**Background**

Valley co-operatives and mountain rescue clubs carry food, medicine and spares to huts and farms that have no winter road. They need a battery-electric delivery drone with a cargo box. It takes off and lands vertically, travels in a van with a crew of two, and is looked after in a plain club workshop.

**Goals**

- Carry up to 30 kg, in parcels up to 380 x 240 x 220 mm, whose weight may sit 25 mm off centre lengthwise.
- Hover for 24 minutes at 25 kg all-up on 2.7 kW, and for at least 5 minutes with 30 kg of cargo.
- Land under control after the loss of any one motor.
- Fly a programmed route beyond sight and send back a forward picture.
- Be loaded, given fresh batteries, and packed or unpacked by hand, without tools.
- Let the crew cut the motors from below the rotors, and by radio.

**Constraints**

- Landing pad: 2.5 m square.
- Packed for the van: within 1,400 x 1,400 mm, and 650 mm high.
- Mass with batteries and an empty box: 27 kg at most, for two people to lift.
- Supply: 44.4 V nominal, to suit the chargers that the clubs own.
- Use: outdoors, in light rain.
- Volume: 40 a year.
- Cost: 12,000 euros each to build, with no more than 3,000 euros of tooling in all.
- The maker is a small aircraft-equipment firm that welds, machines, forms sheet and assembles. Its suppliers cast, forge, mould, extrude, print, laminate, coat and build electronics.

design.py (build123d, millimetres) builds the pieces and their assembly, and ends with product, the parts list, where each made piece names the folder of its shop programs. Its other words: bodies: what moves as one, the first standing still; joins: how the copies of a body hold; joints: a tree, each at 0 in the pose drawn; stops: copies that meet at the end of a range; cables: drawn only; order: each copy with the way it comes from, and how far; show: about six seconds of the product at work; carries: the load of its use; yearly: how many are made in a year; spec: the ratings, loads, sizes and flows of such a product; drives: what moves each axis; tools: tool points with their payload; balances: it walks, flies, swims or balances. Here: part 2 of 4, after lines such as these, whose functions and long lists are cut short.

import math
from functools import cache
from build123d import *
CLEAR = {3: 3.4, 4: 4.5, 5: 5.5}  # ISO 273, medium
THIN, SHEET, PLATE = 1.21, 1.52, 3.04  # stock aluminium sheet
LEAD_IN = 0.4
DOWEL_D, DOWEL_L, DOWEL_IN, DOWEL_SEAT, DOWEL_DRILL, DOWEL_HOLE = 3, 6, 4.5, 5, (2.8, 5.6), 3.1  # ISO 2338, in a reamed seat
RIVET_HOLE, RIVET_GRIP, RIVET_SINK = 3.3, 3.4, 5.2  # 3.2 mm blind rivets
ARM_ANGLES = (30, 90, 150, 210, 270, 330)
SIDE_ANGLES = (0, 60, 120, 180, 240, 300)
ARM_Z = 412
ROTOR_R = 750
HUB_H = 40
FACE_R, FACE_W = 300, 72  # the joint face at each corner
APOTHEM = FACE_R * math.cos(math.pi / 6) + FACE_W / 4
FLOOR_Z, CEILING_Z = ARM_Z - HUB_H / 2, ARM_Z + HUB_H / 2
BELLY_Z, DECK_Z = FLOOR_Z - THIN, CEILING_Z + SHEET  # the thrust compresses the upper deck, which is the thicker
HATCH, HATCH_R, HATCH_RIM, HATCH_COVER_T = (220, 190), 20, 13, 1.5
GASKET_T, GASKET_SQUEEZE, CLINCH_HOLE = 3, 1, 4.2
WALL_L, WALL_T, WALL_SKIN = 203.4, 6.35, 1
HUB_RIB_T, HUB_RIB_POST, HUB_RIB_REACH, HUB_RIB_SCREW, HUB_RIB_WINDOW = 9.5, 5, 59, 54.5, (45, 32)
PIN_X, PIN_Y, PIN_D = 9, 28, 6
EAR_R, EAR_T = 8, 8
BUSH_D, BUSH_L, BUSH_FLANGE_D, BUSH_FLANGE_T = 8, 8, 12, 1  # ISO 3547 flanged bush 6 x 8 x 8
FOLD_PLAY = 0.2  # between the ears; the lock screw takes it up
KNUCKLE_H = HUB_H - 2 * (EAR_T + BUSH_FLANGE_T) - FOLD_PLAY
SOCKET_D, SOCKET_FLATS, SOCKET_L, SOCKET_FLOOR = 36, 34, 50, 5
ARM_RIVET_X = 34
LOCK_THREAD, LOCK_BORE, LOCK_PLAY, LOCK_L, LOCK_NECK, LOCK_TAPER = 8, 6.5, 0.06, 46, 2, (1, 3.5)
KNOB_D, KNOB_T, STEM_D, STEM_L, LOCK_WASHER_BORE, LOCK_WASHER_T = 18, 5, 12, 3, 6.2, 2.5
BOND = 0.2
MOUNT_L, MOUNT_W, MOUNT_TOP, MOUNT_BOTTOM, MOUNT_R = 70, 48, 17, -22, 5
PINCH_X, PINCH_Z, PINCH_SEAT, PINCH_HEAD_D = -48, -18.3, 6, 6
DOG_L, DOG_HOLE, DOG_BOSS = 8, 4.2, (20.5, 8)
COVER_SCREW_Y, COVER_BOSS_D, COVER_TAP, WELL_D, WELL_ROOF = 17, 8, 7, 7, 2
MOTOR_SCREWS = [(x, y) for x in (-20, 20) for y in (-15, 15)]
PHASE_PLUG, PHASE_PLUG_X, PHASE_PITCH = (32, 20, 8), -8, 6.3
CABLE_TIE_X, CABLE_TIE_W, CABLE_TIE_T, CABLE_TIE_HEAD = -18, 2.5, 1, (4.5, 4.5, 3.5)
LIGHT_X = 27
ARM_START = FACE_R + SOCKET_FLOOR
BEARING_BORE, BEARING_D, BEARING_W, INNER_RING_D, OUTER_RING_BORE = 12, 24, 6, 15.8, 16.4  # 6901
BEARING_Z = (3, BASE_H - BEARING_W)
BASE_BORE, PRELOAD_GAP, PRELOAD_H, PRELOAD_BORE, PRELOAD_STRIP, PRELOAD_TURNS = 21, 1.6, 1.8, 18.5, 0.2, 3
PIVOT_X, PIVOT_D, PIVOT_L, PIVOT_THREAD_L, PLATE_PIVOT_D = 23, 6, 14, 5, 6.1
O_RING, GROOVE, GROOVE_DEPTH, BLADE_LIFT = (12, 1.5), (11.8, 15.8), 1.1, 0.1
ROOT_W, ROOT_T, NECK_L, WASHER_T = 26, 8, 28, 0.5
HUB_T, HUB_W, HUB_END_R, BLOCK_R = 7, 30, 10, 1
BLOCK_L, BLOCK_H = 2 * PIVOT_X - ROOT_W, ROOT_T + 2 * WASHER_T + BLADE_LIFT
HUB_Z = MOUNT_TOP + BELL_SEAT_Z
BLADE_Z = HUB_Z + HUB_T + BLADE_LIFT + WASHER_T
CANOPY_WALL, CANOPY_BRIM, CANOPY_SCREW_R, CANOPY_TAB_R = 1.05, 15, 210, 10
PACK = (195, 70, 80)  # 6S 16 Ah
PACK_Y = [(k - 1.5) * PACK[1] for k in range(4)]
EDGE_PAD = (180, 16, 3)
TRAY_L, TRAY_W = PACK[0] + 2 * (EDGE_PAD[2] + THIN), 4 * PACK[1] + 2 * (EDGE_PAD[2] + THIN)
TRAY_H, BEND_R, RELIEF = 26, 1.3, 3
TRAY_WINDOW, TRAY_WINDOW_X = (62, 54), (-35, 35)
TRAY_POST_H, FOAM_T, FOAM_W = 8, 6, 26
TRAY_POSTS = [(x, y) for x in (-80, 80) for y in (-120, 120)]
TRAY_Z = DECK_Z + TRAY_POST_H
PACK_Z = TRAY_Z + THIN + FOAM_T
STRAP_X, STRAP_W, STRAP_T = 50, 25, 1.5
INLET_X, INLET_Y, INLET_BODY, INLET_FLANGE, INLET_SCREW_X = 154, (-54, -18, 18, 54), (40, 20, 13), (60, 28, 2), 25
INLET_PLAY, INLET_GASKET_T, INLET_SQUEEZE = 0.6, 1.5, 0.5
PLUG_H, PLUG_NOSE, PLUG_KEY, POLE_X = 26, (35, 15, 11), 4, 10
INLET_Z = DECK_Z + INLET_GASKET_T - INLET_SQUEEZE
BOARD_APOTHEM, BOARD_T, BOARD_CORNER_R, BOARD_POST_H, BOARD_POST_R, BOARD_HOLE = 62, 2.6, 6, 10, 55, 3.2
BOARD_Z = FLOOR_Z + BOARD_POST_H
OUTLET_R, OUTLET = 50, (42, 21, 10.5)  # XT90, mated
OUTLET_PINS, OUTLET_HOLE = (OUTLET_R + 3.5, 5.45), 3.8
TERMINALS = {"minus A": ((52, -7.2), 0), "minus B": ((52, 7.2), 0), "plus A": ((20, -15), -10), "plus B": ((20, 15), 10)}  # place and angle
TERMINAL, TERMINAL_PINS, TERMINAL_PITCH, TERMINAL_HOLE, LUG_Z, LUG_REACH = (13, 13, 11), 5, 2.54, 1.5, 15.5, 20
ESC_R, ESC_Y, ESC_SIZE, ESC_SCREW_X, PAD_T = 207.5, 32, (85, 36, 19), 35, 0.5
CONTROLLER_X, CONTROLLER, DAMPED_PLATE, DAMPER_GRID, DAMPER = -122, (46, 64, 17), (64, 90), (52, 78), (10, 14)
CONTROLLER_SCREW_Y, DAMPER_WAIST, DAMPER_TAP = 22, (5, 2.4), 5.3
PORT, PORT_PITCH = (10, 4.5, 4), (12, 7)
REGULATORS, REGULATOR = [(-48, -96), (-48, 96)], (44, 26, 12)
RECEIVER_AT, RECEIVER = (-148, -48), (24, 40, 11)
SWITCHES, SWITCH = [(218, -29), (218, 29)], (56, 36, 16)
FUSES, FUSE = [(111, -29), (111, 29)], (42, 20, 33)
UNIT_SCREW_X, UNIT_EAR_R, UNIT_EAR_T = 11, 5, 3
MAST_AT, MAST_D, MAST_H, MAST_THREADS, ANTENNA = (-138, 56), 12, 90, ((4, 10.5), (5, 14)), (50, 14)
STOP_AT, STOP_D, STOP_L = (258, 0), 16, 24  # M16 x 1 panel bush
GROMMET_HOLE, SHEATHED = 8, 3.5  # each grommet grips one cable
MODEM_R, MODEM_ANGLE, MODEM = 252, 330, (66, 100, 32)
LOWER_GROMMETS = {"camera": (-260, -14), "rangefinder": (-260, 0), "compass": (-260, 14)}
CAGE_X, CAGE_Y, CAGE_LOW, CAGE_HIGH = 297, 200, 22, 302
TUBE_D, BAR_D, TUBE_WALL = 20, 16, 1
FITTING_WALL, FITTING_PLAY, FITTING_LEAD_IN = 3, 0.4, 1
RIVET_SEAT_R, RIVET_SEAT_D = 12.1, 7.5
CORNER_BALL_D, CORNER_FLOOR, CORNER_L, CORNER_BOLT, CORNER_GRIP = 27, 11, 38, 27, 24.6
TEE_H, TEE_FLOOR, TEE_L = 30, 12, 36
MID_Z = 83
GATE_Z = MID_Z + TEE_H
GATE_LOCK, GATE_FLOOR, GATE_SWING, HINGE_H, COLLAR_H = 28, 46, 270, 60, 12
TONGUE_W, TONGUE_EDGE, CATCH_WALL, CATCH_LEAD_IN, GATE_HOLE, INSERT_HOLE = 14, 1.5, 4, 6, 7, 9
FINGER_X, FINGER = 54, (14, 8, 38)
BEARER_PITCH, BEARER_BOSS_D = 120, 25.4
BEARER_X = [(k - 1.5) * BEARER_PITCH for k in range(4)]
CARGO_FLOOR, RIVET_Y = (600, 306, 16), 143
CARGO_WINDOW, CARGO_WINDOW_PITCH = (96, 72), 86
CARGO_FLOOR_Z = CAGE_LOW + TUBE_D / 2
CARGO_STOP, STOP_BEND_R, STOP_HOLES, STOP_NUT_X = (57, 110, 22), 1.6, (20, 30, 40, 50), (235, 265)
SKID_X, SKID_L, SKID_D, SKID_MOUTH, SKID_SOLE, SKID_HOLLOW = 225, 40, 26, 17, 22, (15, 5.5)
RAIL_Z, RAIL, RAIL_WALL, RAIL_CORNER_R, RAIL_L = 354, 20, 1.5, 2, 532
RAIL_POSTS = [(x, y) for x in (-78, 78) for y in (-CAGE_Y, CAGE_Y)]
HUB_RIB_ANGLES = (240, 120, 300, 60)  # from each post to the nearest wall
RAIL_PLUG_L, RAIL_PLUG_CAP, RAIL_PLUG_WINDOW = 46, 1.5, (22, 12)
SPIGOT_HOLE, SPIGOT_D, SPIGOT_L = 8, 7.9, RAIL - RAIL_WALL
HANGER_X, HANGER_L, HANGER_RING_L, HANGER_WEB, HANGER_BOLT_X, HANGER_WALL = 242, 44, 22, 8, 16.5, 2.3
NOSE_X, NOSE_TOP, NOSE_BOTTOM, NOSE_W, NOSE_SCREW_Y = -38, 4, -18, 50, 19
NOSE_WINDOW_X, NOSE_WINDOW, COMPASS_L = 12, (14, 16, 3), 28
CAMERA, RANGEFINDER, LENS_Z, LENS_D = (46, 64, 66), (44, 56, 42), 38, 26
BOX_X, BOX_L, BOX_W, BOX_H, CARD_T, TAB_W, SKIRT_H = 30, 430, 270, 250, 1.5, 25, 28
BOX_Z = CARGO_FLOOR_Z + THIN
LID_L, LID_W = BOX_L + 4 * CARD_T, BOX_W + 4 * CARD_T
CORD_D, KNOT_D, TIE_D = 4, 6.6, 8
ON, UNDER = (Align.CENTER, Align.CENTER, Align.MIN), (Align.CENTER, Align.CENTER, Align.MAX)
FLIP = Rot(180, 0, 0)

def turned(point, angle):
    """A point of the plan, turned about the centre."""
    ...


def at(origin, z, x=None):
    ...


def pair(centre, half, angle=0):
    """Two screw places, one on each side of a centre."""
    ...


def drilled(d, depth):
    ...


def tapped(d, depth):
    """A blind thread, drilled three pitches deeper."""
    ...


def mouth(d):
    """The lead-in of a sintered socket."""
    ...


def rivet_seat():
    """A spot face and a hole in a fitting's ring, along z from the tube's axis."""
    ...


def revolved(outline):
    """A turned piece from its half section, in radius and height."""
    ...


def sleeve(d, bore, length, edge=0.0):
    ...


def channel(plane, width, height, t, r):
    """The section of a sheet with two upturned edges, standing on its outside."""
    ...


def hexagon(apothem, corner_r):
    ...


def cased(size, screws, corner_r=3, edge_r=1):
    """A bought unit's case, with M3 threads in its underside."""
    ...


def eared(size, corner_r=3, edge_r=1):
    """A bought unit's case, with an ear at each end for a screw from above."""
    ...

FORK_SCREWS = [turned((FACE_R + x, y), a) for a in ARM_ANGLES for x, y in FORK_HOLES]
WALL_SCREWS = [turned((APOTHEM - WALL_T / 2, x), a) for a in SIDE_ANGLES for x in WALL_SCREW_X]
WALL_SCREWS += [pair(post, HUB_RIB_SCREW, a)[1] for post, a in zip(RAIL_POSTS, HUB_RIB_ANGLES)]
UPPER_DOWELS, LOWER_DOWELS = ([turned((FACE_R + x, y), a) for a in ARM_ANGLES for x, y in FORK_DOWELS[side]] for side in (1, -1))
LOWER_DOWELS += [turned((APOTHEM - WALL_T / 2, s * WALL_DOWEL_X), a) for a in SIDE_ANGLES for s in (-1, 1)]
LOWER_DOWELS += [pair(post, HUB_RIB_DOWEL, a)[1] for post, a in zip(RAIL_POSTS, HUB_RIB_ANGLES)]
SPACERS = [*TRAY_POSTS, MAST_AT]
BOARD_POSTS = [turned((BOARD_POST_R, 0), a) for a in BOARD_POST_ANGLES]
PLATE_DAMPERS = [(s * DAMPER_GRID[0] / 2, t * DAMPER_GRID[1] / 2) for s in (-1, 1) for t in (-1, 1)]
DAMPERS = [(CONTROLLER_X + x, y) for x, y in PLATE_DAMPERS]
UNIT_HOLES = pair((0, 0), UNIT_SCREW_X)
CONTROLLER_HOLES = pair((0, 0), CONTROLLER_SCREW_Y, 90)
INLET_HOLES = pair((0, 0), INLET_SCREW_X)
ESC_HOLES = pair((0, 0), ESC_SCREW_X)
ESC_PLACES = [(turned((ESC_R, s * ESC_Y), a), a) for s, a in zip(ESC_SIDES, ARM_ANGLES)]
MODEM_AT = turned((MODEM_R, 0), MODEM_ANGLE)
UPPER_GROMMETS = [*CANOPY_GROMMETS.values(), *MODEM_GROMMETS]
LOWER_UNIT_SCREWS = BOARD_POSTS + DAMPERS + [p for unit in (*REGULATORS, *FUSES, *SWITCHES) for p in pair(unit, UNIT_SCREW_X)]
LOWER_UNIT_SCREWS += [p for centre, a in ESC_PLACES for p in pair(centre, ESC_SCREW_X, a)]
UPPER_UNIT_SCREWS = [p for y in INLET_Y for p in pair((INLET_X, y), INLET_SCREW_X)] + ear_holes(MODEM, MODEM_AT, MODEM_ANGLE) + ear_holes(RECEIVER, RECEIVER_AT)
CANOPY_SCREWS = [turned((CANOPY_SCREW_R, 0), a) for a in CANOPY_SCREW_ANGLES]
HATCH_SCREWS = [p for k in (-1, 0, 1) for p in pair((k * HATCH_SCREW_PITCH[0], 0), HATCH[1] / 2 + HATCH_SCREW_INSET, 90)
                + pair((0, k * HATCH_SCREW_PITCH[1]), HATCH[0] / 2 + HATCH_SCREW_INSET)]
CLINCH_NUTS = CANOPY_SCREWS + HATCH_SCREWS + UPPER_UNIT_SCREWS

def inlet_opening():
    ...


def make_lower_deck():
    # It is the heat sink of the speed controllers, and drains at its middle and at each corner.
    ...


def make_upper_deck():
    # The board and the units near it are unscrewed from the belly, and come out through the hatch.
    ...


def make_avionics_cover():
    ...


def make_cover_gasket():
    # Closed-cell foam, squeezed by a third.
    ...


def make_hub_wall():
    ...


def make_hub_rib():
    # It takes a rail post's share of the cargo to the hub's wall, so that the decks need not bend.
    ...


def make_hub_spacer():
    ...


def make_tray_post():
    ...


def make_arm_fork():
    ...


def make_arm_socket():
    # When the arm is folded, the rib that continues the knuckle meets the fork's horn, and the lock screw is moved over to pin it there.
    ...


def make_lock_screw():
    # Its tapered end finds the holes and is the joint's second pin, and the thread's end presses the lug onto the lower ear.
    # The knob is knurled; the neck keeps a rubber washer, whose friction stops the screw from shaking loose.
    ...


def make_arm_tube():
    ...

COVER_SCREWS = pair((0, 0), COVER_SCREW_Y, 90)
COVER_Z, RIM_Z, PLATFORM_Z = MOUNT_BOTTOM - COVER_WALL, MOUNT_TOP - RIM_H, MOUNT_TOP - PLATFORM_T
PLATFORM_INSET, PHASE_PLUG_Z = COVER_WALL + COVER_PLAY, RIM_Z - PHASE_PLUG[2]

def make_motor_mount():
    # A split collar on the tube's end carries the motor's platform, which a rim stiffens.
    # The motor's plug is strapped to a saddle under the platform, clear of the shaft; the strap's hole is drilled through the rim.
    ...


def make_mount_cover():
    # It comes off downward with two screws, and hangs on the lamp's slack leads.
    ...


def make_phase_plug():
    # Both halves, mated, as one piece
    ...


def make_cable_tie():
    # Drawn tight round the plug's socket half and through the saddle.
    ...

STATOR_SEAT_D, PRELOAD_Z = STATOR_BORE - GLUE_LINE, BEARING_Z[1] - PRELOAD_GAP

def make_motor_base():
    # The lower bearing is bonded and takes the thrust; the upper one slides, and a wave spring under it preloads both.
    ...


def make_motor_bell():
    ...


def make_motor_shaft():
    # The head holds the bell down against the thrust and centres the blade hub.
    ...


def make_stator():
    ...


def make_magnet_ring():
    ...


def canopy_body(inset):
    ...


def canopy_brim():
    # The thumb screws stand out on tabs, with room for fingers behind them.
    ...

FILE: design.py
def make_canopy():
    with BuildPart() as canopy:
        extrude(canopy_brim(), amount=CANOPY_WALL)
        add(canopy_body(0))
        add(canopy_body(CANOPY_WALL), mode=Mode.SUBTRACT)
        with Locations(*CANOPY_SCREWS):
            Hole(CLEAR[4] / 2)  # wide, as the plastic grows more than the deck
    return canopy.part


def tray(length, width, height, t, r):
    """A sheet with four upturned edges and relieved corners."""
    with BuildPart() as sheet:
        extrude(channel(Plane.YZ, width, height, t, r), amount=length / 2 - r - t - RELIEF, both=True)
        extrude(channel(Plane.XZ, length, height, t, r), amount=width / 2 - r - t - RELIEF, both=True)
    return sheet.part


TRAY_WINDOWS = [(x, y) for x in TRAY_WINDOW_X for y in PACK_Y]


def make_battery_tray():
    with BuildPart() as rack:
        add(tray(TRAY_L, TRAY_W, TRAY_H, THIN, BEND_R))
        with BuildSketch():
            with Locations(*TRAY_WINDOWS):
                RectangleRounded(*TRAY_WINDOW, 8)
        extrude(amount=THIN, mode=Mode.SUBTRACT)
        with Locations(*TRAY_POSTS):
            Hole(CLEAR[5] / 2)
    return rack.part


def make_battery_pad():
    # It carries the packs clear of the tray's bolt heads
    with BuildPart() as pad:
        Box(FOAM_W, 4 * PACK[1], FOAM_T, align=ON)
        with Locations(*[(0, y) for _, y in TRAY_POSTS[:2]]):
            Hole(12 / 2)
    return pad.part


def make_edge_pad():
    # It keeps the soft packs off the tray's edges.
    with BuildPart() as pad:
        Box(*EDGE_PAD, align=ON)
    return pad.part


def make_battery_pack():
    with BuildPart() as pack:
        Box(*PACK, align=ON)
        fillet(edges().filter_by(Axis.X), 4)
    return pack.part


def make_battery_strap():
    top, half = PACK_Z + PACK[2] - TRAY_Z, TRAY_W / 2
    with BuildPart() as strap:
        with BuildSketch(Plane.YZ) as loop:
            Polygon((-half, 0), (half, 0), (half, TRAY_H), (2 * PACK[1], top), (-2 * PACK[1], top), (-half, TRAY_H), align=None)
            inside = loop.sketch_local
            offset(amount=STRAP_T)
            add(inside, mode=Mode.SUBTRACT)
        extrude(amount=STRAP_W / 2, both=True)
    return strap.part


def plug_nose():
    """The two cut corners at the minus end are the key: the plug goes in one way round only."""
    with BuildSketch() as nose:
        Rectangle(*PLUG_NOSE[:2])
        chamfer(vertices().group_by(Axis.X)[0], PLUG_KEY)
        fillet(vertices(), 1)
    return nose.sketch


def make_battery_inlet():
    with BuildPart() as inlet:
        Box(*INLET_FLANGE, align=ON)
        with BuildSketch():
            RectangleRounded(*INLET_BODY[:2], 2)
        extrude(amount=-INLET_BODY[2])
        with BuildSketch(Plane.XY.offset(INLET_FLANGE[2])):
            add(plug_nose())
        extrude(amount=-PLUG_NOSE[2], mode=Mode.SUBTRACT)
        with Locations(*INLET_HOLES):
            Hole(CLEAR[3] / 2)
    return inlet.part


def make_inlet_gasket():
    # Closed-cell foam, squeezed by a third.
    with BuildPart() as gasket:
        Box(*INLET_FLANGE[:2], INLET_GASKET_T, align=ON)
        extrude(inlet_opening(), amount=INLET_GASKET_T, mode=Mode.SUBTRACT)
        with Locations(*INLET_HOLES):
            Hole(CLEAR[3] / 2)
    return gasket.part


def make_battery_plug():
    with BuildPart() as plug:
        with BuildSketch():
            RectangleRounded(*INLET_BODY[:2], 2)
        extrude(amount=PLUG_H)
        with BuildSketch():
            add(plug_nose())
            offset(amount=0.02)  # the contacts' grip
        extrude(amount=-PLUG_NOSE[2])
    return plug.part


# ================================================================ avionics
TERMINAL_PLACES = {name: Pos(*place) * Rot(0, 0, angle) for name, (place, angle) in TERMINALS.items()}


def make_distribution_board():
    with BuildPart() as board:
        extrude(hexagon(BOARD_APOTHEM, BOARD_CORNER_R), amount=BOARD_T)
        with Locations(*BOARD_POSTS):
            Hole(BOARD_HOLE / 2)
        with Locations(*[turned((OUTLET_PINS[0], s * OUTLET_PINS[1]), a) for a in ARM_ANGLES for s in (-1, 1)]):
            Hole(OUTLET_HOLE / 2)
        with Locations(*TERMINAL_PLACES.values()), GridLocations(TERMINAL_PITCH, TERMINAL_PITCH, TERMINAL_PINS, TERMINAL_PINS):
            Hole(TERMINAL_HOLE / 2)
    return board.part


def make_arm_outlet():
    # The soldered socket and the arm's plug in it, as one piece
    with BuildPart() as outlet:
        Box(*OUTLET, align=(Align.MIN, Align.CENTER, Align.MIN))
        chamfer(edges().filter_by(Axis.X).group_by(Axis.Y)[-1], 2.5)  # the key, on the minus side
    return outlet.part


def make_power_terminal():
    # The soldered block with its screw and the cable's lug, as one piece
    with BuildPart() as terminal:
        Box(*TERMINAL, align=ON)
        with BuildSketch(Plane.XY.offset(TERMINAL[2])):
            with Locations((3, 0)):
                SlotOverall(18, 12)
        extrude(amount=2)
        with BuildSketch(Plane.XY.offset(TERMINAL[2] + 2)):
            RegularPolygon(10 / 2, 6, major_radius=False)
        extrude(amount=4)
        with Locations(at((LUG_REACH, 0, LUG_Z), (1, 0, 0))):
            Cylinder(4, 11, align=UNDER)
    return terminal.part


def make_board_post():
    with BuildPart() as post:
        with BuildSketch():
            RegularPolygon(5.5 / 2, 6, major_radius=False)
            Circle(3 / 2, mode=Mode.SUBTRACT)
        extrude(amount=BOARD_POST_H)
    return post.part


def make_damper():
    waist_d, waist_h = DAMPER_WAIST
    with BuildPart() as damper:
        Cylinder(DAMPER[0] / 2, DAMPER[1], align=ON)
        with Locations((0, 0, DAMPER[1] / 2)):
            Cylinder(DAMPER[0], waist_h, mode=Mode.SUBTRACT)
            Cylinder(waist_d / 2, waist_h)
        with Locations(Pos(0, 0, DAMPER[1]), FLIP):
            drilled(3, DAMPER_TAP)
    return damper.part


def make_damping_plate():
    with BuildPart() as plate:
        with BuildSketch():
            RectangleRounded(*DAMPED_PLATE, 6)
            RectangleRounded(36, 28, 6, mode=Mode.SUBTRACT)
        extrude(amount=SHEET)
        with Locations(*PLATE_DAMPERS, *CONTROLLER_HOLES):
            Hole(CLEAR[3] / 2)
    return plate.part


def make_flight_controller():
    # Its ten keyed sockets face aft, under the hatch.
    with BuildPart() as controller:
        add(cased(CONTROLLER, CONTROLLER_HOLES, 2, 1))
        with Locations(at((CONTROLLER[0] / 2, 0, CONTROLLER[2] / 2), (1, 0, 0), (0, 1, 0))), GridLocations(*PORT_PITCH, 5, 2):
            Box(*PORT, align=UNDER, mode=Mode.SUBTRACT)
    return controller.part


def make_regulator():
    return cased(REGULATOR, UNIT_HOLES)


def make_receiver():
    return eared(RECEIVER)


def make_battery_switch():
    return cased(SWITCH, UNIT_HOLES)


def make_string_fuse():
    return cased(FUSE, UNIT_HOLES)


def make_modem():
    return eared(MODEM, 5, 3)


def make_speed_controller():
    return cased(ESC_SIZE, ESC_HOLES, 4.5)


def make_thermal_pad():
    with BuildPart() as pad:
        with BuildSketch():
            RectangleRounded(*ESC_SIZE[:2], 4.5)
        extrude(amount=PAD_T)
        with Locations(*ESC_HOLES):
            Hole(CLEAR[3] / 2)
    return pad.part


def make_antenna_mast():
    with BuildPart() as mast:
        Cylinder(MAST_D / 2, MAST_H, align=ON)
        chamfer(edges().filter_by(GeomType.CIRCLE), LEAD_IN)
        for end, (size, depth) in zip((Pos(0, 0, MAST_H), FLIP), MAST_THREADS):
            with Locations(end):
                tapped(size, depth)
    return mast.part


def make_satellite_antenna():
    with BuildPart() as antenna:
        Cylinder(ANTENNA[0] / 2, ANTENNA[1], align=ON)
        fillet(edges().group_by(Axis.Z)[-1], 6)
        Cylinder(4 / 2, 8, align=UNDER)
    return antenna.part


NOSE_SCREWS = pair((0, 0), NOSE_SCREW_Y, 90)


def make_camera():
    with BuildPart() as camera:
        Box(*CAMERA, align=ON)
        fillet(edges().filter_by(Axis.Y).group_by(Axis.Z)[-1], 14)
        fillet(faces().filter_by(Plane.XZ).edges(), 3)
        with Locations(*[Pos(*p) * FLIP for p in NOSE_SCREWS]):
            drilled(4, 8)
    return camera.part


def make_camera_lens():
    return revolved([(0, 0), (LENS_D / 2, 0), (LENS_D / 2, 5), (LENS_D / 2 - 2, 5), (LENS_D / 2 - 3, 3), (0, 3)])


def make_compass():
    with BuildPart() as compass:
        with BuildSketch(Plane.XZ):
            RectangleRounded(NOSE_WINDOW[0] - BOND, NOSE_WINDOW[1] - BOND, NOSE_WINDOW[2])
        extrude(amount=COMPASS_L)
    return compass.part


def make_rangefinder():
    with BuildPart() as case:
        Box(*RANGEFINDER, align=UNDER)
        fillet(edges().filter_by(Axis.Z), 5)
        with Locations(*NOSE_SCREWS):
            Hole(CLEAR[4] / 2)
        with Locations(*[Pos(x, 0, -RANGEFINDER[2]) * FLIP for x in (-10, 10)]):
            drilled(16, 3)  # sending and receiving optics
    return case.part


# ================================================================ cage
TUBE_BOSS_R, BAR_BOSS_R = TUBE_D / 2 + FITTING_WALL, BAR_D / 2 + FITTING_WALL
CAGE_TUBES = {"long": 2 * (CAGE_X - CORNER_FLOOR), "short": 2 * (CAGE_Y - CORNER_FLOOR), "post": CAGE_HIGH - CAGE_LOW - 2 * CORNER_FLOOR}
CAGE_BARS = {"mid": 2 * (CAGE_X - TEE_FLOOR), "cross": 2 * (CAGE_Y - TEE_FLOOR), "gate": 2 * CAGE_Y - TEE_FLOOR - GATE_FLOOR}
CARGO_RIVETS = [(x, s * RIVET_Y) for x in BEARER_X for s in (-1, 1)]
CARGO_WINDOWS = [(i * BEARER_PITCH, j * CARGO_WINDOW_PITCH) for i in range(-2, 3) for j in (-1, 0, 1) if j or abs(i) < 2]
STOP_NUTS = [p for s in (-1, 1) for x in STOP_NUT_X for p in pair((s * x, 0), CARGO_WINDOW_PITCH / 2, 90)]
POST_Z = (CAGE_LOW + CAGE_HIGH) / 2
# Each fixed fitting is placed and clocked by a rivet, whose hole is drilled in line with those of the corner bolts.
TUBE_RIVETS = {"long": (-HANGER_X, HANGER_X), "bottom": BEARER_X, "nose": (0,), "post": (MID_Z - POST_Z, GATE_Z - POST_Z)}
TEE_RIVET, CATCH_RIVET, UNDER_RIVET = [at((0, 0, 0), way) for way in ((-1, 1, 0), (-1, -1, 0), (1, 0, -1))]
HANGER_BOLTS = [s * HANGER_X + t * HANGER_BOLT_X for s in (-1, 1) for t in (-1, 1)]


def corner_holes(length):
    return [s * (length / 2 + CORNER_FLOOR - CORNER_BOLT) for s in (-1, 1)]


def cage_tube(d, length, bolts=(), rivets=()):
    with BuildPart() as tube:
        with BuildSketch(Plane.YZ):
            Circle(d / 2)
            Circle(d / 2 - TUBE_WALL, mode=Mode.SUBTRACT)
        extrude(amount=length / 2, both=True)
        for places, hole in ((bolts, CLEAR[3]), (rivets, RIVET_HOLE)):
            for x in places:
                with Locations((x, 0)):
                    Hole(hole / 2)
    return tube.part


def edge_tube(kind, rivets=()):
    return cage_tube(TUBE_D, CAGE_TUBES[kind], corner_holes(CAGE_TUBES[kind]), rivets)


def make_long_rail():
    return edge_tube("long", TUBE_RIVETS["long"])


def make_bottom_rail():
    return edge_tube("long", TUBE_RIVETS["bottom"])


def make_short_rail():
    return edge_tube("short")


def make_nose_rail():
    return edge_tube("short", TUBE_RIVETS["nose"])


def make_cage_post():
    return edge_tube("post", TUBE_RIVETS["post"])


def make_mid_rail():
    return cage_tube(BAR_D, CAGE_BARS["mid"])


def make_cross_tube():
    return cage_tube(BAR_D, CAGE_BARS["cross"])


def make_floor_bearer():
    with BuildPart() as bearer:
        add(cage_tube(TUBE_D, CAGE_BARS["cross"]))
        with Locations((-RIVET_Y, 0, TUBE_D / 2), (RIVET_Y, 0, TUBE_D / 2)):
            drilled(RIVET_HOLE, TUBE_D / 2)
    return bearer.part


def make_gate_bar():
    return cage_tube(BAR_D, CAGE_BARS["gate"])


def make_carrier_rail():
    with BuildPart() as rail:
        with BuildSketch(Plane.YZ):
            RectangleRounded(RAIL, RAIL, RAIL_CORNER_R)
            RectangleRounded(RAIL - 2 * RAIL_WALL, RAIL - 2 * RAIL_WALL, RAIL_CORNER_R - RAIL_WALL, mode=Mode.SUBTRACT)
        extrude(amount=RAIL_L / 2, both=True)
        with Locations(*[(x, 0, RAIL / 2) for x, _ in RAIL_POSTS[::2]]):
            Hole(CLEAR[5] / 2)
            drilled(SPIGOT_HOLE, RAIL / 2)
        with Locations(*[(x, 0) for x in HANGER_BOLTS]):
            Hole(CLEAR[3] / 2)
    return rail.part


def make_rail_plug():
    # It shuts the rail's end and fills it under the hanger's bolts, so that they cannot crush it.
    side = RAIL - 2 * RAIL_WALL - FITTING_PLAY
    with BuildPart() as plug:
        with BuildSketch(Plane.YZ):
            RectangleRounded(side, side, 1)
        extrude(amount=-RAIL_PLUG_L)
        chamfer(edges().group_by(Axis.X)[0], LEAD_IN)
        with BuildSketch(Plane.YZ):
            RectangleRounded(RAIL, RAIL, RAIL_CORNER_R)
        extrude(amount=RAIL_PLUG_CAP)
        with BuildSketch(Plane.XZ):
            with Locations((HANGER_X - RAIL_L / 2, 0)):
                RectangleRounded(*RAIL_PLUG_WINDOW, 3)
        extrude(amount=RAIL / 2, both=True, mode=Mode.SUBTRACT)
        with Locations(*pair((HANGER_X - RAIL_L / 2, 0), HANGER_BOLT_X)):
            Hole(CLEAR[3] / 2)
    return plug.part


# Each leg's bolt lies on the diagonal between the other two legs, so that one piece serves all eight corners.
# The bond carries the load; the bolts are only snug, and back it up.
CORNER_LEGS = (Vector(1, 0, 0), Vector(0, 1, 0), Vector(0, 0, 1))
CORNER_BOLT_SEATS = [at(leg * CORNER_BOLT, leg - Vector(1, 1, 1)) * Pos(0, 0, CORNER_GRIP / 2) for leg in CORNER_LEGS]
THROUGH_CORNER = Pos(0, 0, -CORNER_GRIP) * FLIP


def make_cage_corner():
    with BuildPart() as corner:
        Sphere(CORNER_BALL_D / 2, rotation=(35, 20, 0))
        with Locations(*[at((0, 0, 0), leg) for leg in CORNER_LEGS]):
            Cylinder(TUBE_BOSS_R, CORNER_L, align=ON)
        with Locations(*[at(leg * CORNER_L, leg) for leg in CORNER_LEGS]):
            drilled(TUBE_D + FITTING_PLAY, CORNER_L - CORNER_FLOOR)
            mouth(TUBE_D + FITTING_PLAY)
        with Locations(*CORNER_BOLT_SEATS, *[seat * THROUGH_CORNER for seat in CORNER_BOLT_SEATS]):
            Cylinder(4.5, 2, align=ON, mode=Mode.SUBTRACT)
            drilled(CLEAR[3], CORNER_GRIP / 2)
    return corner.part


def bar_socket(start, floor, end, d=BAR_D, boss_r=BAR_BOSS_R):
    """A socket along x for a tube's end."""
    with Locations(at((end, 0, 0), (1, 0, 0))):
        Cylinder(boss_r, end - start, align=UNDER)
        drilled(d + FITTING_PLAY, end - floor)
        mouth(d + FITTING_PLAY)


def ring_bore(axis, length):
    """The way through a fitting that slides along a 20 mm tube; axis stands at the middle of its length."""
    with Locations(axis):
        Cylinder((TUBE_D + FITTING_PLAY) / 2, length, mode=Mode.SUBTRACT)
    with Locations(*[axis * end * Pos(0, 0, length / 2) for end in (Location(), FLIP)]):
        mouth(TUBE_D + FITTING_PLAY)


def tee(height, rivet=None, **socket):
    with BuildPart() as fitting:
        middle = Pos(0, 0, (height - TEE_H) / 2)
        with Locations(middle):
            Cylinder(TUBE_BOSS_R, height, rotation=(0, 0, 180))
        bar_socket(0, TEE_FLOOR, TEE_L, **socket)
        ring_bore(middle, height)
        if rivet:
            with Locations(rivet):
                rivet_seat()
    return fitting.part


def make_cage_tee():
    return tee(TEE_H, TEE_RIVET)


def make_bearer_tee():
    return tee(TEE_H, TEE_RIVET, d=TUBE_D, boss_r=BEARER_BOSS_D / 2)


def make_gate_hinge():
    # Its long sleeve lets the gate's far end sag 2.5 mm, where the catch takes 7.
    return tee(HINGE_H)


def make_gate_tongue():
    # x runs from the post that the gate shuts on toward its hinge; the cage's outside is at -y.
    # The gate opens right round, until the finger meets the mid rail.
    with BuildPart() as tongue:
        with BuildSketch():
            SlotCenterPoint(((GATE_LOCK + GATE_FLOOR - TONGUE_W / 2 - 1) / 2, 0), (GATE_LOCK, 0), TONGUE_W)
            with Locations((GATE_LOCK, 0)):
                Circle(GATE_HOLE / 2, mode=Mode.SUBTRACT)
        extrude(amount=BAR_BOSS_R - 1, both=True)
        chamfer([e for face in faces().filter_by(Plane.XY) for e in face.outer_wire().edges()], TONGUE_EDGE)
        with BuildSketch(Plane.XY.offset(4)):
            with Locations((FINGER_X, (BAR_D + FINGER[1]) / 2)):
                RectangleRounded(*FINGER[:2], 2)
        extrude(amount=-FINGER[2])
        bar_socket(GATE_FLOOR - 5, GATE_FLOOR, GATE_FLOOR + TEE_L - TEE_FLOOR)
    return tongue.part


def make_gate_catch():
    start, end, half = TUBE_BOSS_R + 1, GATE_LOCK + EAR_R + 1, TONGUE_W / 2 + CATCH_WALL
    with BuildPart() as catch:
        Cylinder(TUBE_BOSS_R, TEE_H, rotation=(0, 0, 180))
        Box(start, 2 * half, TEE_H, align=(Align.MIN, Align.CENTER, Align.CENTER))
        with Locations(((start + end) / 2, 0)):
            Box(end - start, 2 * half, HUB_H)
        fillet(edges().filter_by(Axis.Z).group_by(Axis.X)[-1], 2)
        with BuildSketch(Plane.YZ.offset(GATE_LOCK - EAR_R - 1)):
            jaw = [(TONGUE_W / 2, BAR_BOSS_R), (CATCH_LEAD_IN - half, BAR_BOSS_R), (-half, BAR_BOSS_R + CATCH_LEAD_IN)]
            Polygon(*jaw, *[(y, -z) for y, z in reversed(jaw)], align=None)
        extrude(amount=end, mode=Mode.SUBTRACT)
        ring_bore(Location(), TEE_H)
        with Locations(CATCH_RIVET):
            rivet_seat()
        with Locations((GATE_LOCK, 0, HUB_H / 2)):
            Hole(GATE_HOLE / 2)
            drilled(INSERT_HOLE, HUB_H / 2)  # M8 heat-set insert
    return catch.part


def make_gate_collar():
    # It keeps the gate down on its post.
    with BuildPart() as collar:
        Cylinder(TUBE_BOSS_R, COLLAR_H, align=ON)
        ring_bore(Pos(0, 0, COLLAR_H / 2), COLLAR_H)
    return collar.part


HANGER_H = RAIL + FITTING_PLAY + 2 * HANGER_WALL


def make_hanger():
    # The carrier rail runs along y here, and the cross tube along x.
    drop = RAIL_Z - CAGE_HIGH
    with BuildPart() as hanger:
        with BuildSketch(Plane.XZ):
            RectangleRounded(HANGER_H, HANGER_H, 3)
        extrude(amount=HANGER_L / 2, both=True)
        with BuildSketch(Plane.XZ):
            Rectangle(HANGER_WEB, drop, align=(Align.CENTER, Align.MAX))
            with Locations((0, -drop)):
                Circle(TUBE_BOSS_R + 1)
        extrude(amount=HANGER_RING_L / 2, both=True)
        bar_socket(0, TEE_FLOOR, TEE_L)
        with BuildSketch(Plane.XZ):
            RectangleRounded(RAIL + FITTING_PLAY, RAIL + FITTING_PLAY, 1)
        extrude(amount=HANGER_L / 2, both=True, mode=Mode.SUBTRACT)
        chamfer([e for face in faces().filter_by(Plane.XZ).filter_by(lambda f: abs(f.center().Y) > HANGER_L / 2 - 0.01) for e in face.inner_wires()[0].edges()], FITTING_LEAD_IN)
        ring_bore(at((0, 0, -drop), (0, 1, 0)), HANGER_RING_L)
        with Locations(Pos(0, 0, -drop) * UNDER_RIVET):
            rivet_seat()
        with Locations((0, -HANGER_BOLT_X), (0, HANGER_BOLT_X)):
            Hole(CLEAR[3] / 2)
    return hanger.part


NOSE_WINDOW_Z = (NOSE_TOP + NOSE_BOTTOM) / 2


def make_sensor_bracket():
    # The compass lies in its rear window, far from the packs and their leads.
    front = NOSE_X - RANGEFINDER[0] / 2
    with BuildPart() as bracket:
        with BuildSketch(Plane.XZ):
            Polygon((front, NOSE_BOTTOM), (-16, NOSE_BOTTOM), (0, -TUBE_D / 2 - 2), (0, NOSE_TOP), (front, NOSE_TOP), align=None)
            Circle(TUBE_BOSS_R)
            with Locations(*pair((NOSE_X, NOSE_WINDOW_Z), NOSE_WINDOW_X)):
                RectangleRounded(*NOSE_WINDOW, mode=Mode.SUBTRACT)
        extrude(amount=NOSE_W / 2, both=True)
        ring_bore(at((0, 0, 0), (0, 1, 0)), NOSE_W)
        with Locations(UNDER_RIVET):
            rivet_seat()
        with Locations(*[(NOSE_X + x, y) for x, y in NOSE_SCREWS]):
            Hole(CLEAR[4] / 2)
    return bracket.part


def make_cargo_floor():
    # It runs out over both end rails, so that the box slides in and out on one level.
    length, width, height = CARGO_FLOOR
    with BuildPart() as floor:
        extrude(channel(Plane.YZ, width, height, THIN, BEND_R), amount=length / 2, both=True)
        with BuildSketch():
            with Locations(*CARGO_WINDOWS):
                RectangleRounded(*CARGO_WINDOW, 12)
        extrude(amount=THIN, mode=Mode.SUBTRACT)
        with Locations(*[(*p, THIN) for p in CARGO_RIVETS]):
            CounterSinkHole(RIVET_HOLE / 2, RIVET_SINK / 2, counter_sink_angle=90)
        with Locations(*STOP_NUTS):
            Hole(CLINCH_HOLE / 2)  # M3 self-clinching nuts
    return floor.part


def make_cargo_stop():
    # One stands against each end of the box; their holes set the box in steps of 10, up to 30 each way from the centre.
    length, width, height = CARGO_STOP
    with BuildPart() as stop:
        extrude(Pos(length, 0) * channel(Plane.XZ, 2 * length, height, SHEET, STOP_BEND_R), amount=width / 2, both=True)
        split(bisect_by=Plane.YZ.offset(length), keep=Keep.BOTTOM)
        fillet(edges().filter_by(Axis.Z).group_by(Axis.X)[-1], 5)
        with Locations(*[p for x in STOP_HOLES for p in pair((x, 0), CARGO_WINDOW_PITCH / 2, 90)]):
            Hole(CLEAR[3] / 2)
    return stop.part


def make_skid_pad():
    # It clips onto the rail from below, and its hollow gives the stroke for a landing.
    with BuildPart() as pad:
        with BuildSketch(Plane.YZ):
            Polygon((-SKID_D / 2, 0), (-SKID_SOLE / 2, -CAGE_LOW), (SKID_SOLE / 2, -CAGE_LOW), (SKID_D / 2, 0), align=None)
            fillet(vertices().group_by(Axis.Y)[0], 5)
            Circle(SKID_D / 2)
            Circle(TUBE_D / 2, mode=Mode.SUBTRACT)
            Rectangle(SKID_MOUTH, SKID_D, align=(Align.CENTER, Align.MIN), mode=Mode.SUBTRACT)
            with Locations((0, -(SKID_D + SKID_HOLLOW[1]) / 2)):
                SlotOverall(*SKID_HOLLOW, mode=Mode.SUBTRACT)
        extrude(amount=SKID_L / 2, both=True)
    return pad.part


# ================================================================ cargo
def make_box_body():
    with BuildPart() as body:
        extrude(channel(Plane.YZ, BOX_W, BOX_H, CARD_T, CARD_T), amount=BOX_L / 2, both=True)
    return body.part


END_W, END_H = BOX_W - 2 * CARD_T, BOX_H - CARD_T


def make_box_end():
    # It lies on its outer face here, with its bottom tab at -x.
    with BuildPart() as end:
        extrude(channel(Plane.XZ, 2 * END_H, TAB_W, CARD_T, CARD_T), amount=END_W / 2 - 2 * CARD_T - RELIEF, both=True)
        split(bisect_by=Plane.YZ, keep=Keep.BOTTOM)
        extrude(channel(Plane.YZ, END_W, TAB_W, CARD_T, CARD_T), amount=2 * CARD_T + RELIEF - END_H)
    return end.part


def make_box_lid():
    with BuildPart() as lid:
        add(tray(LID_L, LID_W, SKIRT_H, CARD_T, CARD_T))
    return lid.part

def make_cargo_net():
    end, side, top = LID_L / 2 + KNOT_D / 2, LID_W / 2 + KNOT_D / 2, BOX_H + CARD_T + KNOT_D / 2
    knots = dict(a=(-end, top), b=(-112, top), c=(-44, top), d=(-10, top), e=(75, top), f=(153, top), g=(end, top),
                 h=(-end, 215), i=(-144, 214), j=(-65, 158), k=(-8, 194), l=(75, 152), m=(153, 146), n=(end, 215),
                 o=(-end, 105), p=(-154, 117), q=(-40, 115), r=(29, 88), s=(end, 105))
    meshes = "ah ho hi ib ip ij cj ck dk kr jq pq qr po el fm lm lr ms gn ns".split()
    hooks = dict(o=-262, p=-142, r=29, s=215)
    eye_r, eye_z = (BAR_D + CORD_D) / 2, MID_Z - BOX_Z
    cords, eyes = [], []
    for s in (-1, 1):
        place = {name: Vector(x, s * side, z) for name, (x, z) in knots.items()}
        cords += [(place[a], place[b], CORD_D) for a, b in meshes]
        cords += [(place[a], Vector(knots[a][0], 0, knots[a][1]), CORD_D) for a in "abcefghnos"]
        for name, x in hooks.items():
            cords.append((place[name], Vector(x, s * CAGE_Y, eye_z + eye_r + 3), CORD_D))
            eyes.append(((x, s * CAGE_Y, eye_z), eye_r))
    spine = [Vector(knots[a][0], 0, knots[a][1]) for a in "ohabcefgns"]
    cords += [(a, b, CORD_D) for a, b in zip(spine, spine[1:])]
    # The spare end is doubled, and tied off to the bottom rail on the left.
    tie_x, tie_r, tie_z = -282, (TUBE_D + CORD_D) / 2, CAGE_LOW - BOX_Z
    cords.append((Vector(hooks["p"], -CAGE_Y, eye_z - eye_r - 3), Vector(tie_x, -CAGE_Y, tie_z + tie_r + 3), TIE_D))
    eyes.append(((tie_x, -CAGE_Y, tie_z), tie_r))
    ends = {tuple(round(v, 3) for v in p): KNOT_D + d - CORD_D for a, b, d in cords for p in (a, b)}
    with BuildPart() as net:
        add([Solid.make_cylinder(d / 2, (b - a).length - 5, Plane(a + (b - a).normalized() * 2.5, z_dir=b - a)) for a, b, d in cords])
        add([Solid.make_torus(r, CORD_D / 2, Plane(p, z_dir=(1, 0, 0), x_dir=(0, 1, 0))) for p, r in eyes])
        add([Solid.make_sphere(d / 2, Plane(p, z_dir=(3, 5, 7))) for p, d in ends.items()])
    return net.part


# ================================================================ standard parts
@cache
def cap_screw(d, length):
    """ISO 4762"""
    head, key = {3: (5.5, 2.5), 4: (7, 3), 5: (8.5, 4)}[d]
    with BuildPart() as screw:
        Cylinder(head / 2, d, align=ON)
        chamfer(edges().group_by(Axis.Z)[-1], d / 10)
        Cylinder(d / 2, length, align=UNDER)
        with BuildSketch(Plane.XY.offset(d)):
            RegularPolygon(key / 2, 6, major_radius=False)
        extrude(amount=-0.55 * d, mode=Mode.SUBTRACT)
    return screw.part


@cache
def button_screw(d, length):
    """ISO 7380"""
    head, high, key = {3: (5.7, 1.65, 2), 4: (7.6, 2.2, 2.5), 5: (9.5, 2.75, 3)}[d]
    with BuildPart() as screw:
        add(revolved([(0, -length), (d / 2, -length), (d / 2, 0), (head / 2, 0), (head / 2, 0.3 * high), (0.65 * key, high), (0, high)]))
        with BuildSketch(Plane.XY.offset(high)):
            RegularPolygon(key / 2, 6, major_radius=False)
        extrude(amount=-0.6 * high, mode=Mode.SUBTRACT)
    return screw.part


@cache
def lock_nut(d):
    """ISO 10511"""
    flats, hexagon_h, high = {3: (5.5, 2.4, 4), 4: (7, 3.2, 5), 5: (8, 4.7, 6.2)}[d]
    with BuildPart() as nut:
        with BuildSketch():
            RegularPolygon(flats / 2, 6, major_radius=False)
        extrude(amount=hexagon_h)
        Cylinder(0.46 * flats, high, align=ON)
        Hole(d / 2)
    return nut.part


def shoulder_screw(d, shoulder_l, thread_l, head_h):
    """After ISO 7379, with an M5 end."""
    with BuildPart() as screw:
        Cylinder(10 / 2, head_h, align=ON)
        chamfer(edges().group_by(Axis.Z)[-1], LEAD_IN)
        Cylinder(d / 2 - 0.015, shoulder_l, align=UNDER)
        Cylinder(5 / 2, shoulder_l + thread_l, align=UNDER)
        with BuildSketch(Plane.XY.offset(head_h)):
            RegularPolygon(3 / 2, 6, major_radius=False)
        extrude(amount=-2.5, mode=Mode.SUBTRACT)
    return screw.part


PIN_THREAD_L = 9.5


def make_fold_pin():
    return shoulder_screw(PIN_D, HUB_H, PIN_THREAD_L, 4.5)


def make_blade_bolt():
    return shoulder_screw(PIVOT_D, PIVOT_L, PIVOT_THREAD_L, 3.5)


def make_fold_bush():
    bore = PIN_D / 2 + 0.01
    return revolved([(bore, BUSH_FLANGE_T), (BUSH_FLANGE_D / 2, BUSH_FLANGE_T), (BUSH_FLANGE_D / 2, 0), (BUSH_D / 2 + 0.015, 0),
                     (BUSH_D / 2 + 0.015, BUSH_FLANGE_T - BUSH_L), (bore, BUSH_FLANGE_T - BUSH_L)])


def make_blade_washer():
    return sleeve(18, PIVOT_D + 0.1, WASHER_T)


def make_blade_o_ring():
    with BuildPart() as ring:
        Torus(sum(O_RING) / 2, O_RING[1] / 2)
    return ring.part


def make_lock_washer():
    return sleeve(STEM_D, LOCK_WASHER_BORE, LOCK_WASHER_T)


def blind_rivet(head, grip):
    """As set: its bulb lies so far under the work's face."""
    r, bulb = RIVET_HOLE / 2, 2.2
    return revolved([*head, (r, -grip), (bulb, -grip), (bulb, -grip - 1.5), (0.9, -grip - 2.5)])


def make_tube_rivet():
    """ISO 15977"""
    return blind_rivet([(0.9, 1), (2.4, 1), (3.2, 0.3), (3.2, 0), (RIVET_HOLE / 2, 0)], RIVET_GRIP)


def make_floor_rivet():
    """Countersunk, so that the box slides over it."""
    return blind_rivet([(0.9, 0), (RIVET_SINK / 2, 0), (RIVET_HOLE / 2, (RIVET_HOLE - RIVET_SINK) / 2)], THIN + TUBE_WALL + 0.3)


def make_dowel():
    """ISO 2338"""
    with BuildPart() as pin:
        Cylinder(DOWEL_D / 2, DOWEL_L, align=ON)
        chamfer(edges().filter_by(GeomType.CIRCLE), 0.3)
    return pin.part


def make_bearing_outer_ring():
    # With its balls and both seals
    return sleeve(BEARING_D, OUTER_RING_BORE, BEARING_W)


def make_bearing_inner_ring():
    return sleeve(INNER_RING_D, BEARING_BORE, BEARING_W)


def make_preload_washer():
    # Its three waves are 2.5 high when free. The nested turns lie on each other and are drawn as one
    stack = PRELOAD_TURNS * PRELOAD_STRIP
    rise = (PRELOAD_H - stack) / 2
    rims = [Edge.make_spline([(*turned((d / 2, 0), a), rise * (1 - math.cos(math.radians(3 * a)))) for a in range(0, 360, 15)], periodic=True)
            for d in (PRELOAD_BORE, BEARING_D - 0.3)]
    with BuildPart() as spring:
        add(Solid.extrude(Face.make_surface_from_curves(*rims), (0, 0, stack)))
    return spring.part


def make_dog_screw():
    with BuildPart() as screw:
        Cylinder(4 / 2, DOG_L, align=UNDER)
        with BuildSketch():
            RegularPolygon(2 / 2, 6, major_radius=False)
        extrude(amount=-2.5, mode=Mode.SUBTRACT)
    return screw.part


def make_thumb_screw():
    """DIN 464 M3 x 6"""
    return revolved([(0, -6), (1.5, -6), (1.5, 0), (3.5, 0), (3.5, 5), (6, 5), (6, 7.5), (0, 7.5)])


def make_clinch_nut():
    return revolved([(1.5, -0.9), (2.1, -0.9), (2.1, 0), (3.15, 0), (3.15, 1.5), (1.5, 1.5)])


def make_gate_insert():
    return revolved([(LOCK_THREAD / 2, 0), (INSERT_HOLE / 2, 0), (INSERT_HOLE / 2, -EAR_T), (LOCK_THREAD / 2, -EAR_T)])


def grommet(t):
    bore, waist, lip = SHEATHED / 2, GROMMET_HOLE / 2, GROMMET_HOLE / 2 + 1
    return revolved([(bore, -1.5), (waist, -1.5), (lip, 0), (waist, 0), (waist, t), (lip + 1, t), (lip + 1, t + 1.5), (bore, t + 1.5)])


def make_deck_grommet():
    return grommet(SHEET)


def make_belly_grommet():
    return grommet(THIN)


def make_position_light():
    with BuildPart() as lamp:
        Cylinder(2.5, 8.6, align=ON)
        fillet(edges().group_by(Axis.Z)[-1], 2.4)
        Cylinder(2.9, 1, align=ON)
        Box(3, 0.5, 4, align=UNDER)
    return lamp.part


def make_stop_button():
    return revolved([(0, -STOP_L), (STOP_D / 2, -STOP_L), (STOP_D / 2, 0), (10, 0), (10, 3), (7, 3), (7, 8), (12, 8), (12, 12), (8, 15), (0, 15)])


def make_button_nut():
    with BuildPart() as nut:
        with BuildSketch():
            RegularPolygon(19 / 2, 6, major_radius=False, rotation=30)
            Circle(STOP_D / 2, mode=Mode.SUBTRACT)
        extrude(amount=3)
    return nut.part


# ================================================================ places
def tee_at(origin, branch, rivet):
    """A tee's place, turned so that its rivet lies on the tube's drilled diagonal."""
    return at(origin, Vector(branch).cross(Vector(rivet)), branch)


ARMS = [Rot(0, 0, a) * Pos(0, 0, ARM_Z - FOLD_PLAY / 2) for a in ARM_ANGLES]  # clamped down on the lower ears
SOCKETS = [arm * Pos(FACE_R, 0, 0) for arm in ARMS]
JOINTS = [socket * Pos(0, 0, FOLD_PLAY / 2) for socket in SOCKETS]
MOUNTS = [arm * Pos(ROTOR_R, 0, 0) for arm in ARMS]
MOTORS = [mount * Pos(0, 0, MOUNT_TOP) for mount in MOUNTS]
ROTORS = [mount * Rot(0, 0, 90) for mount in MOUNTS]  # the blades lie across the arm
BELLS = [rotor * Pos(0, 0, MOUNT_TOP) for rotor in ROTORS]
BLADES = [rotor * Rot(0, 0, a) * Pos(PIVOT_X, 0, BLADE_Z) for rotor in ROTORS for a in (0, 180)]
HUB_PLATE_Z = HUB_Z + HUB_T + BLOCK_H
PLATE_Z = FLOOR_Z + DAMPER[1]
HATCH_Z = DECK_Z + GASKET_T - GASKET_SQUEEZE
SIDES = (-1, 1)
POSTS = [(s, t) for t in SIDES for s in SIDES]
LEVELS = ((CAGE_LOW, -1), (CAGE_HIGH, 1))
CORNERS = [at((s * CAGE_X, t * CAGE_Y, z), (0, 0, -u), (-s, 0, 0) if s * t * u < 0 else (0, -t, 0)) for s, t in POSTS for z, u in LEVELS]
CORNER_SEATS = [corner * seat for corner in CORNERS for seat in CORNER_BOLT_SEATS]
HANGER_SEATS = [Pos(x, t * CAGE_Y, RAIL_Z) for t in SIDES for x in HANGER_BOLTS]
GATE_HINGE, GATE_POST = (CAGE_X, CAGE_Y, GATE_Z), at((CAGE_X, -CAGE_Y, GATE_Z), (0, 0, 1), (0, 1, 0))
LOCKS = [seat * Pos(0, 0, HUB_H / 2 + LOCK_NECK) for seat in [joint * Pos(PIN_X, -PIN_Y) for joint in JOINTS] + [GATE_POST * Pos(GATE_LOCK, 0)]]
TERMINAL_SEATS = [Pos(0, 0, BOARD_Z + BOARD_T) * place for place in TERMINAL_PLACES.values()]
ESCS = [Pos(*centre, FLOOR_Z) * Rot(0, 0, a) for centre, a in ESC_PLACES]
CAGE_TEES = [tee_at((s * CAGE_X, t * CAGE_Y, MID_Z), (-s, 0, 0), (s, t, 0)) for s, t in POSTS]
CAGE_TEES += [tee_at((-CAGE_X, t * CAGE_Y, GATE_Z), (0, -t, 0), (-1, t, 0)) for t in SIDES]
BEARER_TEES = [tee_at((x, t * CAGE_Y, CAGE_LOW), (0, -t, 0), (0, t, -1)) for t in SIDES for x in BEARER_X]
HANGERS = [at((s * HANGER_X, t * CAGE_Y, RAIL_Z), (0, 0, 1), (0, -t, 0)) for s, t in POSTS]
BRACKET = Pos(-CAGE_X, 0, CAGE_HIGH)
CAGE_RIVETS = [place * TEE_RIVET for place in CAGE_TEES + BEARER_TEES] + [place * Pos(0, 0, CAGE_HIGH - RAIL_Z) * UNDER_RIVET for place in HANGERS]
CAGE_RIVETS += [GATE_POST * CATCH_RIVET, BRACKET * UNDER_RIVET]
CARGO_STOPS = [at((BOX_X + s * BOX_L / 2, 0, BOX_Z), (0, 0, 1), (s, 0, 0)) for s in SIDES]
STOP_SCREWS = [(x, y) for x, y in STOP_NUTS if (x - BOX_X) * math.copysign(1, x) - BOX_L / 2 in STOP_HOLES]
NOSE = Pos(-CAGE_X + NOSE_X, 0, CAGE_HIGH)
CARGO = Pos(BOX_X, 0, BOX_Z)


def copies(piece, places):
    return [place * piece for place in places]


def on_each(frames, *places):
    return [frame * place for frame in frames for place in places]


def at_height(z, points, turn=Location()):
    return [Pos(x, y, z) * turn for x, y in points]


if __name__ == "__main__":
    assembly = Compound(children=[
        Pos(0, 0, BELLY_Z) * make_lower_deck(),  # Lower deck-1
        Pos(0, 0, CEILING_Z) * make_upper_deck(),  # Upper deck-1
        *copies(make_hub_wall(), [Rot(0, 0, a) * at((APOTHEM - WALL_T, 0, ARM_Z), (1, 0, 0), (0, 1, 0)) for a in SIDE_ANGLES]),  # Hub wall
        *copies(make_arm_fork(), JOINTS),  # Arm fork
        *copies(button_screw(4, 10), at_height(BELLY_Z, FORK_SCREWS, FLIP) + at_height(DECK_Z, FORK_SCREWS)),  # Deck screw, thread lock
        *copies(button_screw(3, 8), at_height(BELLY_Z, WALL_SCREWS, FLIP) + at_height(DECK_Z, WALL_SCREWS)),  # Wall screw, thread lock
        *copies(make_dowel(), at_height(FLOOR_Z + DOWEL_IN, LOWER_DOWELS, FLIP) + at_height(CEILING_Z - DOWEL_IN, UPPER_DOWELS)),  # Dowel
        *copies(make_hub_spacer(), at_height(FLOOR_Z, SPACERS)),  # Hub spacer
        *copies(make_hub_rib(), [Pos(*post, ARM_Z) * Rot(0, 0, a) * at((0, HUB_RIB_T / 2, 0), (0, -1, 0), (1, 0, 0)) for post, a in zip(RAIL_POSTS, HUB_RIB_ANGLES)]),  # Hub rib
        *copies(make_deck_grommet(), at_height(CEILING_Z, UPPER_GROMMETS)),  # Deck grommet
        *copies(make_belly_grommet(), at_height(BELLY_Z, LOWER_GROMMETS.values())),  # Belly grommet

        *copies(make_board_post(), at_height(FLOOR_Z, BOARD_POSTS)),  # Board post
        Pos(0, 0, BOARD_Z) * make_distribution_board(),  # Distribution board-1
        *copies(make_arm_outlet(), [Rot(0, 0, a) * Pos(OUTLET_R, 0, BOARD_Z + BOARD_T) for a in ARM_ANGLES]),  # Arm outlet
        *copies(make_power_terminal(), TERMINAL_SEATS),  # Power terminal
        *copies(make_damper(), at_height(FLOOR_Z, DAMPERS)),  # Damper
        Pos(CONTROLLER_X, 0, PLATE_Z) * make_damping_plate(),  # Damping plate-1
        Pos(CONTROLLER_X, 0, PLATE_Z + SHEET) * make_flight_controller(),  # Flight controller-1
        *copies(make_regulator(), at_height(FLOOR_Z, REGULATORS)),  # Regulator
        Pos(*RECEIVER_AT, DECK_Z) * make_receiver(),  # Receiver-1
        *copies(make_thermal_pad(), ESCS),  # Thermal pad
        *copies(make_speed_controller(), on_each(ESCS, Pos(0, 0, PAD_T))),  # Speed controller
        *copies(make_battery_switch(), at_height(FLOOR_Z, SWITCHES)),  # Battery switch
        *copies(make_string_fuse(), at_height(FLOOR_Z, FUSES)),  # String fuse
        Pos(*MODEM_AT, DECK_Z) * Rot(0, 0, MODEM_ANGLE) * make_modem(),  # Modem-1
        Pos(*STOP_AT, BELLY_Z) * FLIP * make_stop_button(),  # Stop button-1
        Pos(*STOP_AT, FLOOR_Z) * make_button_nut(),  # Button nut-1
        Pos(*MAST_AT, DECK_Z) * make_antenna_mast(),  # Antenna mast-1
        Pos(*MAST_AT, BELLY_Z) * FLIP * cap_screw(5, 55),  # Mast screw, nylon patch-1
        Pos(*MAST_AT, DECK_Z + MAST_H) * make_satellite_antenna(),  # Satellite antenna-1
        *copies(button_screw(3, 6), at_height(BELLY_Z, LOWER_UNIT_SCREWS, FLIP)),  # Lower unit screw, nylon patch
        *copies(button_screw(3, 8), at_height(DECK_Z + UNIT_EAR_T, UPPER_UNIT_SCREWS)),  # Upper unit screw, nylon patch
        *copies(button_screw(3, 6), at_height(BOARD_Z + BOARD_T, BOARD_POSTS)),  # Board screw, nylon patch
        *copies(button_screw(3, 6), at_height(PLATE_Z + SHEET, DAMPERS) + at_height(PLATE_Z, pair((CONTROLLER_X, 0), CONTROLLER_SCREW_Y, 90), FLIP)),  # Plate screw, thread lock
        Pos(0, 0, DECK_Z) * make_cover_gasket(),  # Cover gasket-1
        Pos(0, 0, HATCH_Z) * make_avionics_cover(),  # Avionics cover-1
        *copies(button_screw(3, 8), at_height(HATCH_Z + HATCH_COVER_T, HATCH_SCREWS)),  # Hatch screw, nylon patch

        *copies(make_tray_post(), at_height(DECK_Z, TRAY_POSTS)),  # Tray post
        Pos(0, 0, TRAY_Z) * make_battery_tray(),  # Battery tray-1
        *copies(button_screw(5, 60), at_height(TRAY_Z + THIN, TRAY_POSTS)),  # Tray bolt
        *copies(make_battery_pad(), [Pos(x, 0, TRAY_Z + THIN) for x, _ in TRAY_POSTS[::2]]),  # Battery pad
        *copies(make_edge_pad(), [Rot(0, 0, a) * at((span / 2 - THIN, 0, TRAY_Z + TRAY_H - EDGE_PAD[1] / 2), (-1, 0, 0), (0, 1, 0))
                                  for a, span in zip((0, 90, 180, 270), (TRAY_L, TRAY_W) * 2)]),  # Edge pad
        *copies(make_battery_pack(), [Pos(0, y, PACK_Z) for y in PACK_Y]),  # Battery pack
        *copies(make_battery_strap(), [Pos(s * STRAP_X, 0, TRAY_Z) for s in SIDES]),  # Battery strap
        *copies(make_inlet_gasket(), [Pos(INLET_X, y, DECK_Z) for y in INLET_Y]),  # Inlet gasket
        *copies(make_battery_inlet(), [Pos(INLET_X, y, INLET_Z) for y in INLET_Y]),  # Battery inlet
        *copies(make_battery_plug(), [Pos(INLET_X, y, INLET_Z + INLET_FLANGE[2]) for y in INLET_Y]),  # Battery plug
        Pos(0, 0, DECK_Z) * make_canopy(),  # Canopy-1
        *copies(make_clinch_nut(), at_height(CEILING_Z, CLINCH_NUTS, FLIP) + at_height(CARGO_FLOOR_Z, STOP_NUTS, FLIP)),  # Clinch nut
        *copies(make_thumb_screw(), at_height(DECK_Z + CANOPY_WALL, CANOPY_SCREWS)),  # Canopy thumb screw, nylon patch

        *copies(make_fold_pin(), on_each(JOINTS, Pos(PIN_X, PIN_Y, HUB_H / 2))),  # Fold pin
        *copies(lock_nut(5), on_each(JOINTS, Pos(PIN_X, PIN_Y, -HUB_H / 2) * FLIP)
                + at_height(BELLY_Z, TRAY_POSTS, FLIP) + at_height(RAIL_Z - RAIL / 2, RAIL_POSTS, FLIP)),  # Nut M5
        *copies(make_arm_socket(), SOCKETS),  # Arm socket
        *copies(make_fold_bush(), on_each(SOCKETS, *[at((PIN_X, PIN_Y, s * KNUCKLE_H / 2), (0, 0, s)) for s in SIDES])),  # Fold bush
        *copies(make_lock_screw(), LOCKS),  # Lock screw
        *copies(make_lock_washer(), on_each(LOCKS, FLIP)),  # Lock washer
        *copies(make_arm_tube(), on_each(ARMS, Pos(ARM_START, 0, 0))),  # Arm tube
        *copies(make_tube_rivet(), on_each(SOCKETS, *[at((ARM_RIVET_X, 0, s * SOCKET_FLATS / 2), (0, 0, s)) for s in SIDES])
                + on_each(CAGE_RIVETS, Pos(0, 0, RIVET_SEAT_R))),  # Tube rivet
        *copies(make_motor_mount(), MOUNTS),  # Motor mount
        *copies(cap_screw(3, 16), on_each(MOUNTS, at((PINCH_X, PINCH_SEAT, PINCH_Z), (0, 1, 0)))),  # Pinch screw, thread lock
        *copies(make_dog_screw(), on_each(MOUNTS, at((PINCH_X, DOG_BOSS[0], 0), (0, 1, 0)))),  # Dog screw, thread lock
        *copies(make_mount_cover(), MOUNTS),  # Mount cover
        *copies(make_phase_plug(), on_each(MOUNTS, Pos(PHASE_PLUG_X, 0, PHASE_PLUG_Z))),  # Phase plug
        *copies(make_cable_tie(), on_each(MOUNTS, Pos(CABLE_TIE_X, 0, PHASE_PLUG_Z))),  # Cable tie
        *copies(button_screw(3, 8), on_each(MOUNTS, *at_height(RIM_Z - WELL_ROOF, COVER_SCREWS, FLIP))),  # Cover screw, nylon patch
        *copies(make_position_light(), on_each(MOUNTS, Pos(LIGHT_X, 0, MOUNT_BOTTOM + 1) * Rot(0, 0, 90) * FLIP)),  # Position light
        *copies(cap_screw(4, 8), on_each(MOUNTS, *at_height(PLATFORM_Z, MOTOR_SCREWS, FLIP))),  # Motor screw, thread lock

        *copies(make_motor_base(), MOTORS),  # Motor base
        *copies(make_stator(), MOTORS),  # Stator
        *copies(make_bearing_outer_ring(), on_each(MOTORS, *[Pos(0, 0, z) for z in BEARING_Z])),  # Bearing outer ring
        *copies(make_bearing_inner_ring(), on_each(MOTORS, *[Pos(0, 0, z) for z in BEARING_Z])),  # Bearing inner ring
        *copies(make_preload_washer(), on_each(MOTORS, Pos(0, 0, PRELOAD_Z))),  # Preload washer
        *copies(make_motor_shaft(), BELLS),  # Motor shaft
        *copies(make_motor_bell(), BELLS),  # Motor bell
        *copies(make_magnet_ring(), BELLS),  # Magnet ring
